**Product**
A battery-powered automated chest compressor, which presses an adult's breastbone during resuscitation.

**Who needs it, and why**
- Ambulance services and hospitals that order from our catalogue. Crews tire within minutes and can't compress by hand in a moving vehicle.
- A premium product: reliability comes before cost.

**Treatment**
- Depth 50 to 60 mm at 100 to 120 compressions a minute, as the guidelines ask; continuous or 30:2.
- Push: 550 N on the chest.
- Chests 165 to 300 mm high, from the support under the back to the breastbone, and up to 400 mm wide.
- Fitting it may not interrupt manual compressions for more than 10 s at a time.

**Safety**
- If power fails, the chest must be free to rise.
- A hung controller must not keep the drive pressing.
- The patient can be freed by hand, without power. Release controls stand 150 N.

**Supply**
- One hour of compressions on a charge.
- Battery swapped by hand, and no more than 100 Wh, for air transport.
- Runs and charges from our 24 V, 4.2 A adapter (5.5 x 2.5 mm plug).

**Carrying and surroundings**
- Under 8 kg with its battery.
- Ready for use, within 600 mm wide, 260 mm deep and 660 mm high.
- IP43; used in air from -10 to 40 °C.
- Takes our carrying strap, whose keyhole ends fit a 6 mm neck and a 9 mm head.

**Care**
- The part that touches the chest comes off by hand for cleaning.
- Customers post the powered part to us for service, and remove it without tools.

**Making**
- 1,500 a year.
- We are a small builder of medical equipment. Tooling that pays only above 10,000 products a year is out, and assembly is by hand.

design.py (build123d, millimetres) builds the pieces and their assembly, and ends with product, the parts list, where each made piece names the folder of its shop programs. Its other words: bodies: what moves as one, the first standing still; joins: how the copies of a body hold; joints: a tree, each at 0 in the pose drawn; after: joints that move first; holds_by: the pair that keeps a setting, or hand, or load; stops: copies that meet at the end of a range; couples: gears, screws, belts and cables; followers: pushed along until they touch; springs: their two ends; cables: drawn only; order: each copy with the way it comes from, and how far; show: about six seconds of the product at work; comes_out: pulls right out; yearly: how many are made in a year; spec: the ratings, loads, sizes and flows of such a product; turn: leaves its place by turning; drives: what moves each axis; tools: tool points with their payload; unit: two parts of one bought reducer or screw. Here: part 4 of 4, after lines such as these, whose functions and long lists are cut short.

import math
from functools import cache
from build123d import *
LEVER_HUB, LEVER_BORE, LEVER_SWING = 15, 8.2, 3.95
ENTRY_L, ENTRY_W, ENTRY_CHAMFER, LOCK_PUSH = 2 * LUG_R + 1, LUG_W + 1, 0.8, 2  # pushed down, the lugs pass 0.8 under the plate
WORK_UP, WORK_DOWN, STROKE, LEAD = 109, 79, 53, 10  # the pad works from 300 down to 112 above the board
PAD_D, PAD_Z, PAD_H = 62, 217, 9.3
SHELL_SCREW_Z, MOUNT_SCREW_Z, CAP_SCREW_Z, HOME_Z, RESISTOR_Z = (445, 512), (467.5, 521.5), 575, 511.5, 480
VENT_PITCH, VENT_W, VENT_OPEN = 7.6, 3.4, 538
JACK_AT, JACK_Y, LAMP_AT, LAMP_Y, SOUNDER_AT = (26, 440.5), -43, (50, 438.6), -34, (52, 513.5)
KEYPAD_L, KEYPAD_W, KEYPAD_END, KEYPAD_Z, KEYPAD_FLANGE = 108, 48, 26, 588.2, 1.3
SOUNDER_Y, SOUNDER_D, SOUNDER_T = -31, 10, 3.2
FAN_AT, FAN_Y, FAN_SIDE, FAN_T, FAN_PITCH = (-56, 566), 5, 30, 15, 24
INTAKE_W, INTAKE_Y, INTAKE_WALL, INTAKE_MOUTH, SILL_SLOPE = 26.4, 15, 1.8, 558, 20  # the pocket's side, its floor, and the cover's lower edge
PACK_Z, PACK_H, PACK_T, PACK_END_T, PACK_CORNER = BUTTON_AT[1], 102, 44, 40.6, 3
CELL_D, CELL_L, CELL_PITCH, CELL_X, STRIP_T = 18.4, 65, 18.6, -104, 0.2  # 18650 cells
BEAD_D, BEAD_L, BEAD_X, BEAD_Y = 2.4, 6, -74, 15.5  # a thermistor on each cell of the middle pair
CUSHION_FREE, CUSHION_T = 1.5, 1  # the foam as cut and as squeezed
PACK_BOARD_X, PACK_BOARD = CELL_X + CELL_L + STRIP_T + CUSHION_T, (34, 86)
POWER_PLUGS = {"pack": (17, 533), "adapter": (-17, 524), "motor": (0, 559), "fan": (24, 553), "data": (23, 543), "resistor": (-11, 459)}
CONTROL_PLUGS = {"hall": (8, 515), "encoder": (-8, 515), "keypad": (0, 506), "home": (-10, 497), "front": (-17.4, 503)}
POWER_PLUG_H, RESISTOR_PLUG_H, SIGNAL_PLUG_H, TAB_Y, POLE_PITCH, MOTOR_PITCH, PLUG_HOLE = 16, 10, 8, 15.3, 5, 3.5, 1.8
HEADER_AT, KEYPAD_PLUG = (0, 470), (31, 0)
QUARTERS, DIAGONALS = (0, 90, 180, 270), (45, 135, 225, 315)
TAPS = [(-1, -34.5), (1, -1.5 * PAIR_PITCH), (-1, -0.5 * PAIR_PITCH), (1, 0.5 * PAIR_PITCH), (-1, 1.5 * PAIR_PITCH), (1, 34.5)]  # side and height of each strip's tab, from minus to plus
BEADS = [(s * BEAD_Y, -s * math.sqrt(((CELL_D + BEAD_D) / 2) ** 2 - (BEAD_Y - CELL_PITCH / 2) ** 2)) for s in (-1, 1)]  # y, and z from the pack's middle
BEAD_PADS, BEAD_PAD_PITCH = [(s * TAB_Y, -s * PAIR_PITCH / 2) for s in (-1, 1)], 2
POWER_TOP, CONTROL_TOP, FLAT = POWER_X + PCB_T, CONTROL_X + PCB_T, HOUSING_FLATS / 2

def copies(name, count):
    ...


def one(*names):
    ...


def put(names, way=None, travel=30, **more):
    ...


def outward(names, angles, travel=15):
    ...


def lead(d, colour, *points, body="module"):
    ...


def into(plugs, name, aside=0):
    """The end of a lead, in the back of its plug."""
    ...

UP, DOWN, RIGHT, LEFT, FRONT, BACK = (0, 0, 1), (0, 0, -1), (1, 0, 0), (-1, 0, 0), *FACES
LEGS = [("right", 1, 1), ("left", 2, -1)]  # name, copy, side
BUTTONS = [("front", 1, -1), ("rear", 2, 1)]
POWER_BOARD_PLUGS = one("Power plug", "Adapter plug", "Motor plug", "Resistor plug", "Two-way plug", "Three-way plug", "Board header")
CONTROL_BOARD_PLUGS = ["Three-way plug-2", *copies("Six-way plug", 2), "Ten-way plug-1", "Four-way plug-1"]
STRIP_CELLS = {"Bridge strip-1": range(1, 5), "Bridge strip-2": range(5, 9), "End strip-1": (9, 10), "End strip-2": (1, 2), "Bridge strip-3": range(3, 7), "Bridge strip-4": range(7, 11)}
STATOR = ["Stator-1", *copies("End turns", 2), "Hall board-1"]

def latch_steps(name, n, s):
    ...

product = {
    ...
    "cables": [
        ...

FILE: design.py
        lead(1.2, "grey", (KEYPAD_PLUG[0] + 2.5, 0, KEYPAD_Z - 1.5, *RIGHT), (46, -4, 580, 0.7, -0.3, -0.7), (62, -8, 555, 0.4, 0, -1), (70.5, 0, 530, *DOWN), (70.5, 0, 510.3, *DOWN),
             into(CONTROL_PLUGS, "keypad")),
        lead(1.6, "black", (23.9, -23.9, HOME_Z, 1, -1, 0), (27.5, -27.5, HOME_Z, 1, -1, 0), (37, -31.5, 504, 1, 0, -0.5), (57, -28, 497, 1, 0.3, 0), (71.5, -15.5, 497, *BACK), into(CONTROL_PLUGS, "home")),
        *[lead(0.8, colour, (SOUNDER_AT[0] + SOUNDER_D / 2, SOUNDER_Y + 2, SOUNDER_AT[1] + k, *RIGHT), (63 + k / 2, -26, 505, 0.2, 0.2, -1), (66 + k / 2, -23.5, 468, *DOWN),
               (67 + k / 2, -17, 460, *BACK), (68 + k / 2, -10, 468, *UP), (71, -19.5 - k / 2, 490, 0.1, -0.2, 1), (71.5, -19.4 - k, 499, *UP), into(CONTROL_PLUGS, "front", -2 - k))
          for colour, k in (("red", 1), ("black", -1))],
        *[lead(0.8, colour, (LAMP_AT[0] + k, LAMP_Y + 5, LAMP_AT[1], *BACK), (55 + k / 2, -27.5, 447, 0.5, -0.2, 1), (64 + k / 2, -22, 455, 0.3, 1, 0.1), (68 + k / 2, -4, 462, 0, 0.6, 1),
               (69 + k / 2, -1, 495, *UP), (71.5, -8, 508 + k / 2, *FRONT), (70.5, -13.5 + k, 506 + k / 2, -0.3, -0.7, -0.6), into(CONTROL_PLUGS, "front", 2 + k))
          for colour, k in (("green", -1), ("black", 1))],
        *[lead(1, colour, (FAN_AT[0] + FAN_SIDE / 2, FAN_Y - 2, FAN_AT[1] + k, *RIGHT), (-34, 11, 565 + k, *BACK), (-33, 23, 564 + k, 0.3, 1, 0), (-22, 32, 562 + k, *RIGHT), (40, 31.5, 555 + k, *RIGHT),
               (49 + k, 27.8, 553 + k / 2, *FRONT), into(POWER_PLUGS, "fan", -k)) for colour, k in (("red", 1), ("black", -1))],
        *[lead(1.2, "white", (2.5 * k, -FLAT - 2, RESISTOR_Z - 18, *DOWN), (12, -28.5, 454 + k, 1, 0.2, -0.4), (27, -18.5, 449 + 0.7 * k, 1, 0.7, 0), (44, -11 + 1.25 * k, 448.5, *RIGHT),
               (52, -11 + 1.25 * k, 454, *UP), into(POWER_PLUGS, "resistor", 1.25 * k)) for k in (-1, 1)],
        *[lead(0.6, "black", (BEAD_X + BEAD_L, y, PACK_Z + z + k * 0.4, *RIGHT), (PACK_BOARD_X - 12, math.copysign(16.6, y), PACK_Z + pad_z + k * 0.5, *RIGHT),
               (PACK_BOARD_X, pad_y, PACK_Z + pad_z + k * BEAD_PAD_PITCH / 2, *RIGHT), body="battery") for (y, z), (pad_y, pad_z) in zip(BEADS, BEAD_PADS) for k in (-1, 1)],
        *[lead(1, "red", (CELL_X - CUSHION_T, TAB_Y + 0.7, PACK_Z + z, *RIGHT), (PACK_BOARD_X, TAB_Y + 0.7, PACK_Z + z, *RIGHT), body="battery") for s, z in TAPS[1:5:2]],
        lead(2, "red", (CELL_X - CUSHION_T, TAB_Y + 0.7, PACK_Z + 31.6, 1, 0.3, -0.6), (CELL_X + 8, TAB_Y + 1.5, PACK_Z + TAPS[4][1], *RIGHT),
             (PACK_BOARD_X - 9, TAB_Y + 1.5, PACK_Z + TAPS[4][1], *RIGHT), (PACK_BOARD_X, TAB_Y + 0.7, PACK_Z + 31.6, 1, -0.3, 0.6), body="battery"),
    ],
    "order": [
        put("Arch shell-1"), put(["Right liner-1", "Left liner-1"], BACK, 90), put(["Liner screw-1", "Liner screw-2"], FRONT),
        put(copies("Leg rod", 2), BACK, 90), put(["Arch screw-3", "Arch screw-4"], FRONT),
        {"group": "backboard", "steps": [put("Board deck-1"), put("Board sole-1", DOWN), put(copies("Board pin", 2), FRONT, 80), *latch_steps(*LEGS[0]), *latch_steps(*LEGS[1])]},
        put("@backboard", BACK, 200),
        {"group": "module", "steps": [
            put("Motor housing-1"),
            {"group": "rotor", "steps": [
                put("Rotor shaft-1"), put(["Thrust bearing inner-1", "Thrust bearing outer-1"], UP, 75),
                {"group": "screw", "steps": [put(["Ball screw-1", "Ball nut-1"]), put("Stop ring-1", UP, 10), put("Stop washer-1", UP, 10), put("Stop screw-1", UP, 15)]},
                put("@screw", DOWN, 100), put("Nut screw-1", RIGHT, 10)]},
            put("@rotor", DOWN, 160), put("Snap ring-1", DOWN, 300), put([*STATOR, "Magnet rotor-1"], UP, 65),
            {"group": "cap", "steps": [put("Motor cap-1"), put(copies("Lead bush", 2), UP, 12)]},
            put("@cap", UP, 20), *outward(copies("Cap screw", 4), QUARTERS), put("Wave spring-1", UP, 15), put(["Upper bearing inner-1", "Upper bearing outer-1"], UP, 15),
            put("Circlip-1", UP, 10), put(["Encoder ring-1", "Encoder reader-1"], UP, 10), put(copies("Reader screw", 2), UP, 10),
            *outward(one("Home switch", "Switch nut"), (315, 315)), put("Brake resistor-1", FRONT, 10), put("Resistor screw-1", FRONT, 15),
            {"group": "guide", "steps": [
                put("Spigot-1"), put("Lock plate-1", UP, 30), put("Sleeve bush-1", DOWN, 45), *outward(copies("Bush screw", 2), (90, 270)), put("Sleeve wiper-1", DOWN, 10),
                {"group": "sleeve", "steps": [put("Sleeve-1"), put("Sleeve ring-1", DOWN, 90), put("Wiper-1", UP, 90), put("Piston bush-1", UP, 90), *outward(copies("Sleeve screw", 4), QUARTERS)]},
                put("@sleeve", UP, 150), put("Piston tube-1", UP, 220), put("Tube collar-1", UP, 45), put("Sleeve spring-1", UP, 80)]},
            put("@guide", DOWN, 215), *outward(copies("Spigot screw", 4), QUARTERS),
            put("Foot ring-1", DOWN), put("Buffer-1", DOWN), put("Piston foot-1", DOWN), put("Cross pin-1", FRONT, 40), put("Patient pad-1", DOWN, 15),
            {"group": "carrier", "steps": [put("Board carrier-1"), put(copies("Clinch standoff", 6), LEFT, 10)]}, put("@carrier", RIGHT, 10), put(copies("Carrier screw", 2), RIGHT),
            {"group": "power board", "steps": [put("Power board-1"), put(POWER_BOARD_PLUGS, RIGHT, 10)]}, put("@power board", RIGHT, 10),
            put([*copies("Hexagon standoff", 4), "Board screw-5", "Board screw-6"], RIGHT),
            {"group": "control board", "steps": [put("Control board-1"), put(CONTROL_BOARD_PLUGS, RIGHT, 10)]}, put("@control board", RIGHT, 10), put(copies("Board screw", 4), RIGHT),
            put("Battery bay-1", LEFT, 10), put("Bay contacts-1", LEFT, 50), put(copies("Bay screw", 2), LEFT, 50),
            {"group": "battery", "steps": [
                put("Pack case-1"), put("Cell cushion-1", RIGHT, 35),
                {"group": "cells", "steps": [
                    put("Cell-1"), *[put(c, UP, 20) for k in range(1, 5) for c in (f"Cell-{2 * k}", f"Cell separator-{k}", f"Cell-{2 * k + 1}")], put("Cell-10", UP, 20),
                    put("Cell thermistor-1", FRONT, 10), put("Cell thermistor-2", BACK, 10), put(list(STRIP_CELLS)[:3], LEFT, 5), put(list(STRIP_CELLS)[3:], RIGHT, 5),
                    put("Cell cushion-2", RIGHT, 5), put("Pack board-1", RIGHT, 5), put("Pack contacts-1", RIGHT, 5)]},
                put("@cells", RIGHT, 35), put("Pack lid-1", RIGHT, 45), put(copies("Pack screw", 4), RIGHT, 55), put("Gauge film-1", RIGHT, 5)]},
            put("@battery", LEFT, 50), put("Mouth seal-1", LEFT, 40),
            *[step for name, n, s in BUTTONS for step in (put(f"Battery catch-{n}", (0, s, 0), 15), put(f"Catch pin-{n}", UP, 20), put(f"Catch spring-{n}", (0, s, 0), 10))],
            {"group": "rear shell", "steps": [
                put("Rear shell-1"), put("Intake insert-1", BACK), put("Filter-2", FRONT, 40), put(["Fan frame-1", "Fan rotor-1"], FRONT, 40), put(copies("Fan screw", 2), FRONT, 40)]},
            put("@rear shell", BACK, 60), put(["Shell screw-2", "Shell screw-4"], BACK),
            {"group": "keypad", "steps": [put("Keypad board-1"), put("Keypad plug-1", DOWN, 10),
                                          {"group": "mat", "steps": [put("Lamp window-1"), put("Keypad mat-1", DOWN, 10)]}, put("@mat", UP, 10)]},
            put("@keypad", FRONT, 60), put("Port cover-1", RIGHT, 15),
            {"group": "front shell", "steps": [put("Front shell-1"), put("Filter-1", BACK, 40), put("Jack-1", FRONT), put("Jack nut-1", BACK, 45), put(["Charge lamp-1", "Sounder-1"], BACK, 45)]},
            put("@front shell", FRONT, 50), put(["Shell screw-1", "Shell screw-3"], FRONT), put(copies("Case screw", 4), BACK, 65),
            put("Fan filter-1", BACK), put("Intake cover-1", BACK), put("Intake screw-1", BACK, 35),
            put("Heat label-1", FRONT, 10), put("Heat label-2", BACK, 10),
            *[put([f"Plunger body-{n}", f"Plunger ball-{n}"], DOWN, 25) for n in (1, 2)],
            put("Crown socket-1", DOWN, 210), put(copies("Crown rod", 2), BACK, 70)]},
        put("@module", BACK, 90), put(copies("Arch screw", 2), FRONT), put(copies("Strap stud", 2), BACK),
        *[step for n in (1, 2) for step in ({"group": f"handle {n}", "steps": [put(f"Handle rod-{n}"), put(f"Handle-{n}", BACK, 140)]}, put(f"@handle {n}", BACK, 140))],
        {"group": "rear half", "steps": [put("Arch shell-2"), put(["Right liner-2", "Left liner-2"], FRONT, 90), put(["Liner screw-3", "Liner screw-4"], BACK)]},
        put("@rear half", BACK, 100), put(copies("Arch screw", 8)[4:], BACK), put("Nameplate-1", FRONT, 10), put("Nameplate-2", BACK, 10),
    ],
    "show": [
        {"move": {"piston": -WORK_UP}, "seconds": 0.7}, {"move": {"module lock.slide": -LOCK_PUSH}, "seconds": 0.2}, {"move": {"module lock.turn": 90}, "seconds": 0.5},
        {"move": {"module lock.slide": 100}, "seconds": 0.5}, {"move": {"module lock.slide": -LOCK_PUSH}, "seconds": 0.5}, {"move": {"module lock.turn": 0}, "seconds": 0.5},
        {"move": {"module lock.slide": 0}, "seconds": 0.2},
        {"move": {"piston": WORK_DOWN - STROKE}, "seconds": 1},
        *[{"move": {"piston": WORK_DOWN - STROKE * (k % 2)}, "seconds": 0.3} for k in range(10)],
        {"move": {"piston": 0}, "seconds": 0.4},
        {"move": {"right lever": LEVER_SWING, "left lever": LEVER_SWING}, "seconds": 0.4}, {"move": {"right lever": 0, "left lever": 0}, "seconds": 0.3},
    ],
    "spec": {"size": [527, 229, 597], "grams": 7100, "volts": 18.5, "watts": 100, "run_hours": 1, "ip": 43,
             "loads": [{"on": "Patient pad-1", "newtons": 550, "way": list(UP), "at": [0, 0, PAD_Z]}, {"joint": "right lever", "newtons": 150}],
             "flows": [{"of": "air", "in": [FAN_AT[0], 30, INTAKE_MOUTH - 5], "out": [VENT_PITCH / 2, y, VENT_OPEN + 5], "bore": 2} for y in (-37, 37)]},
}
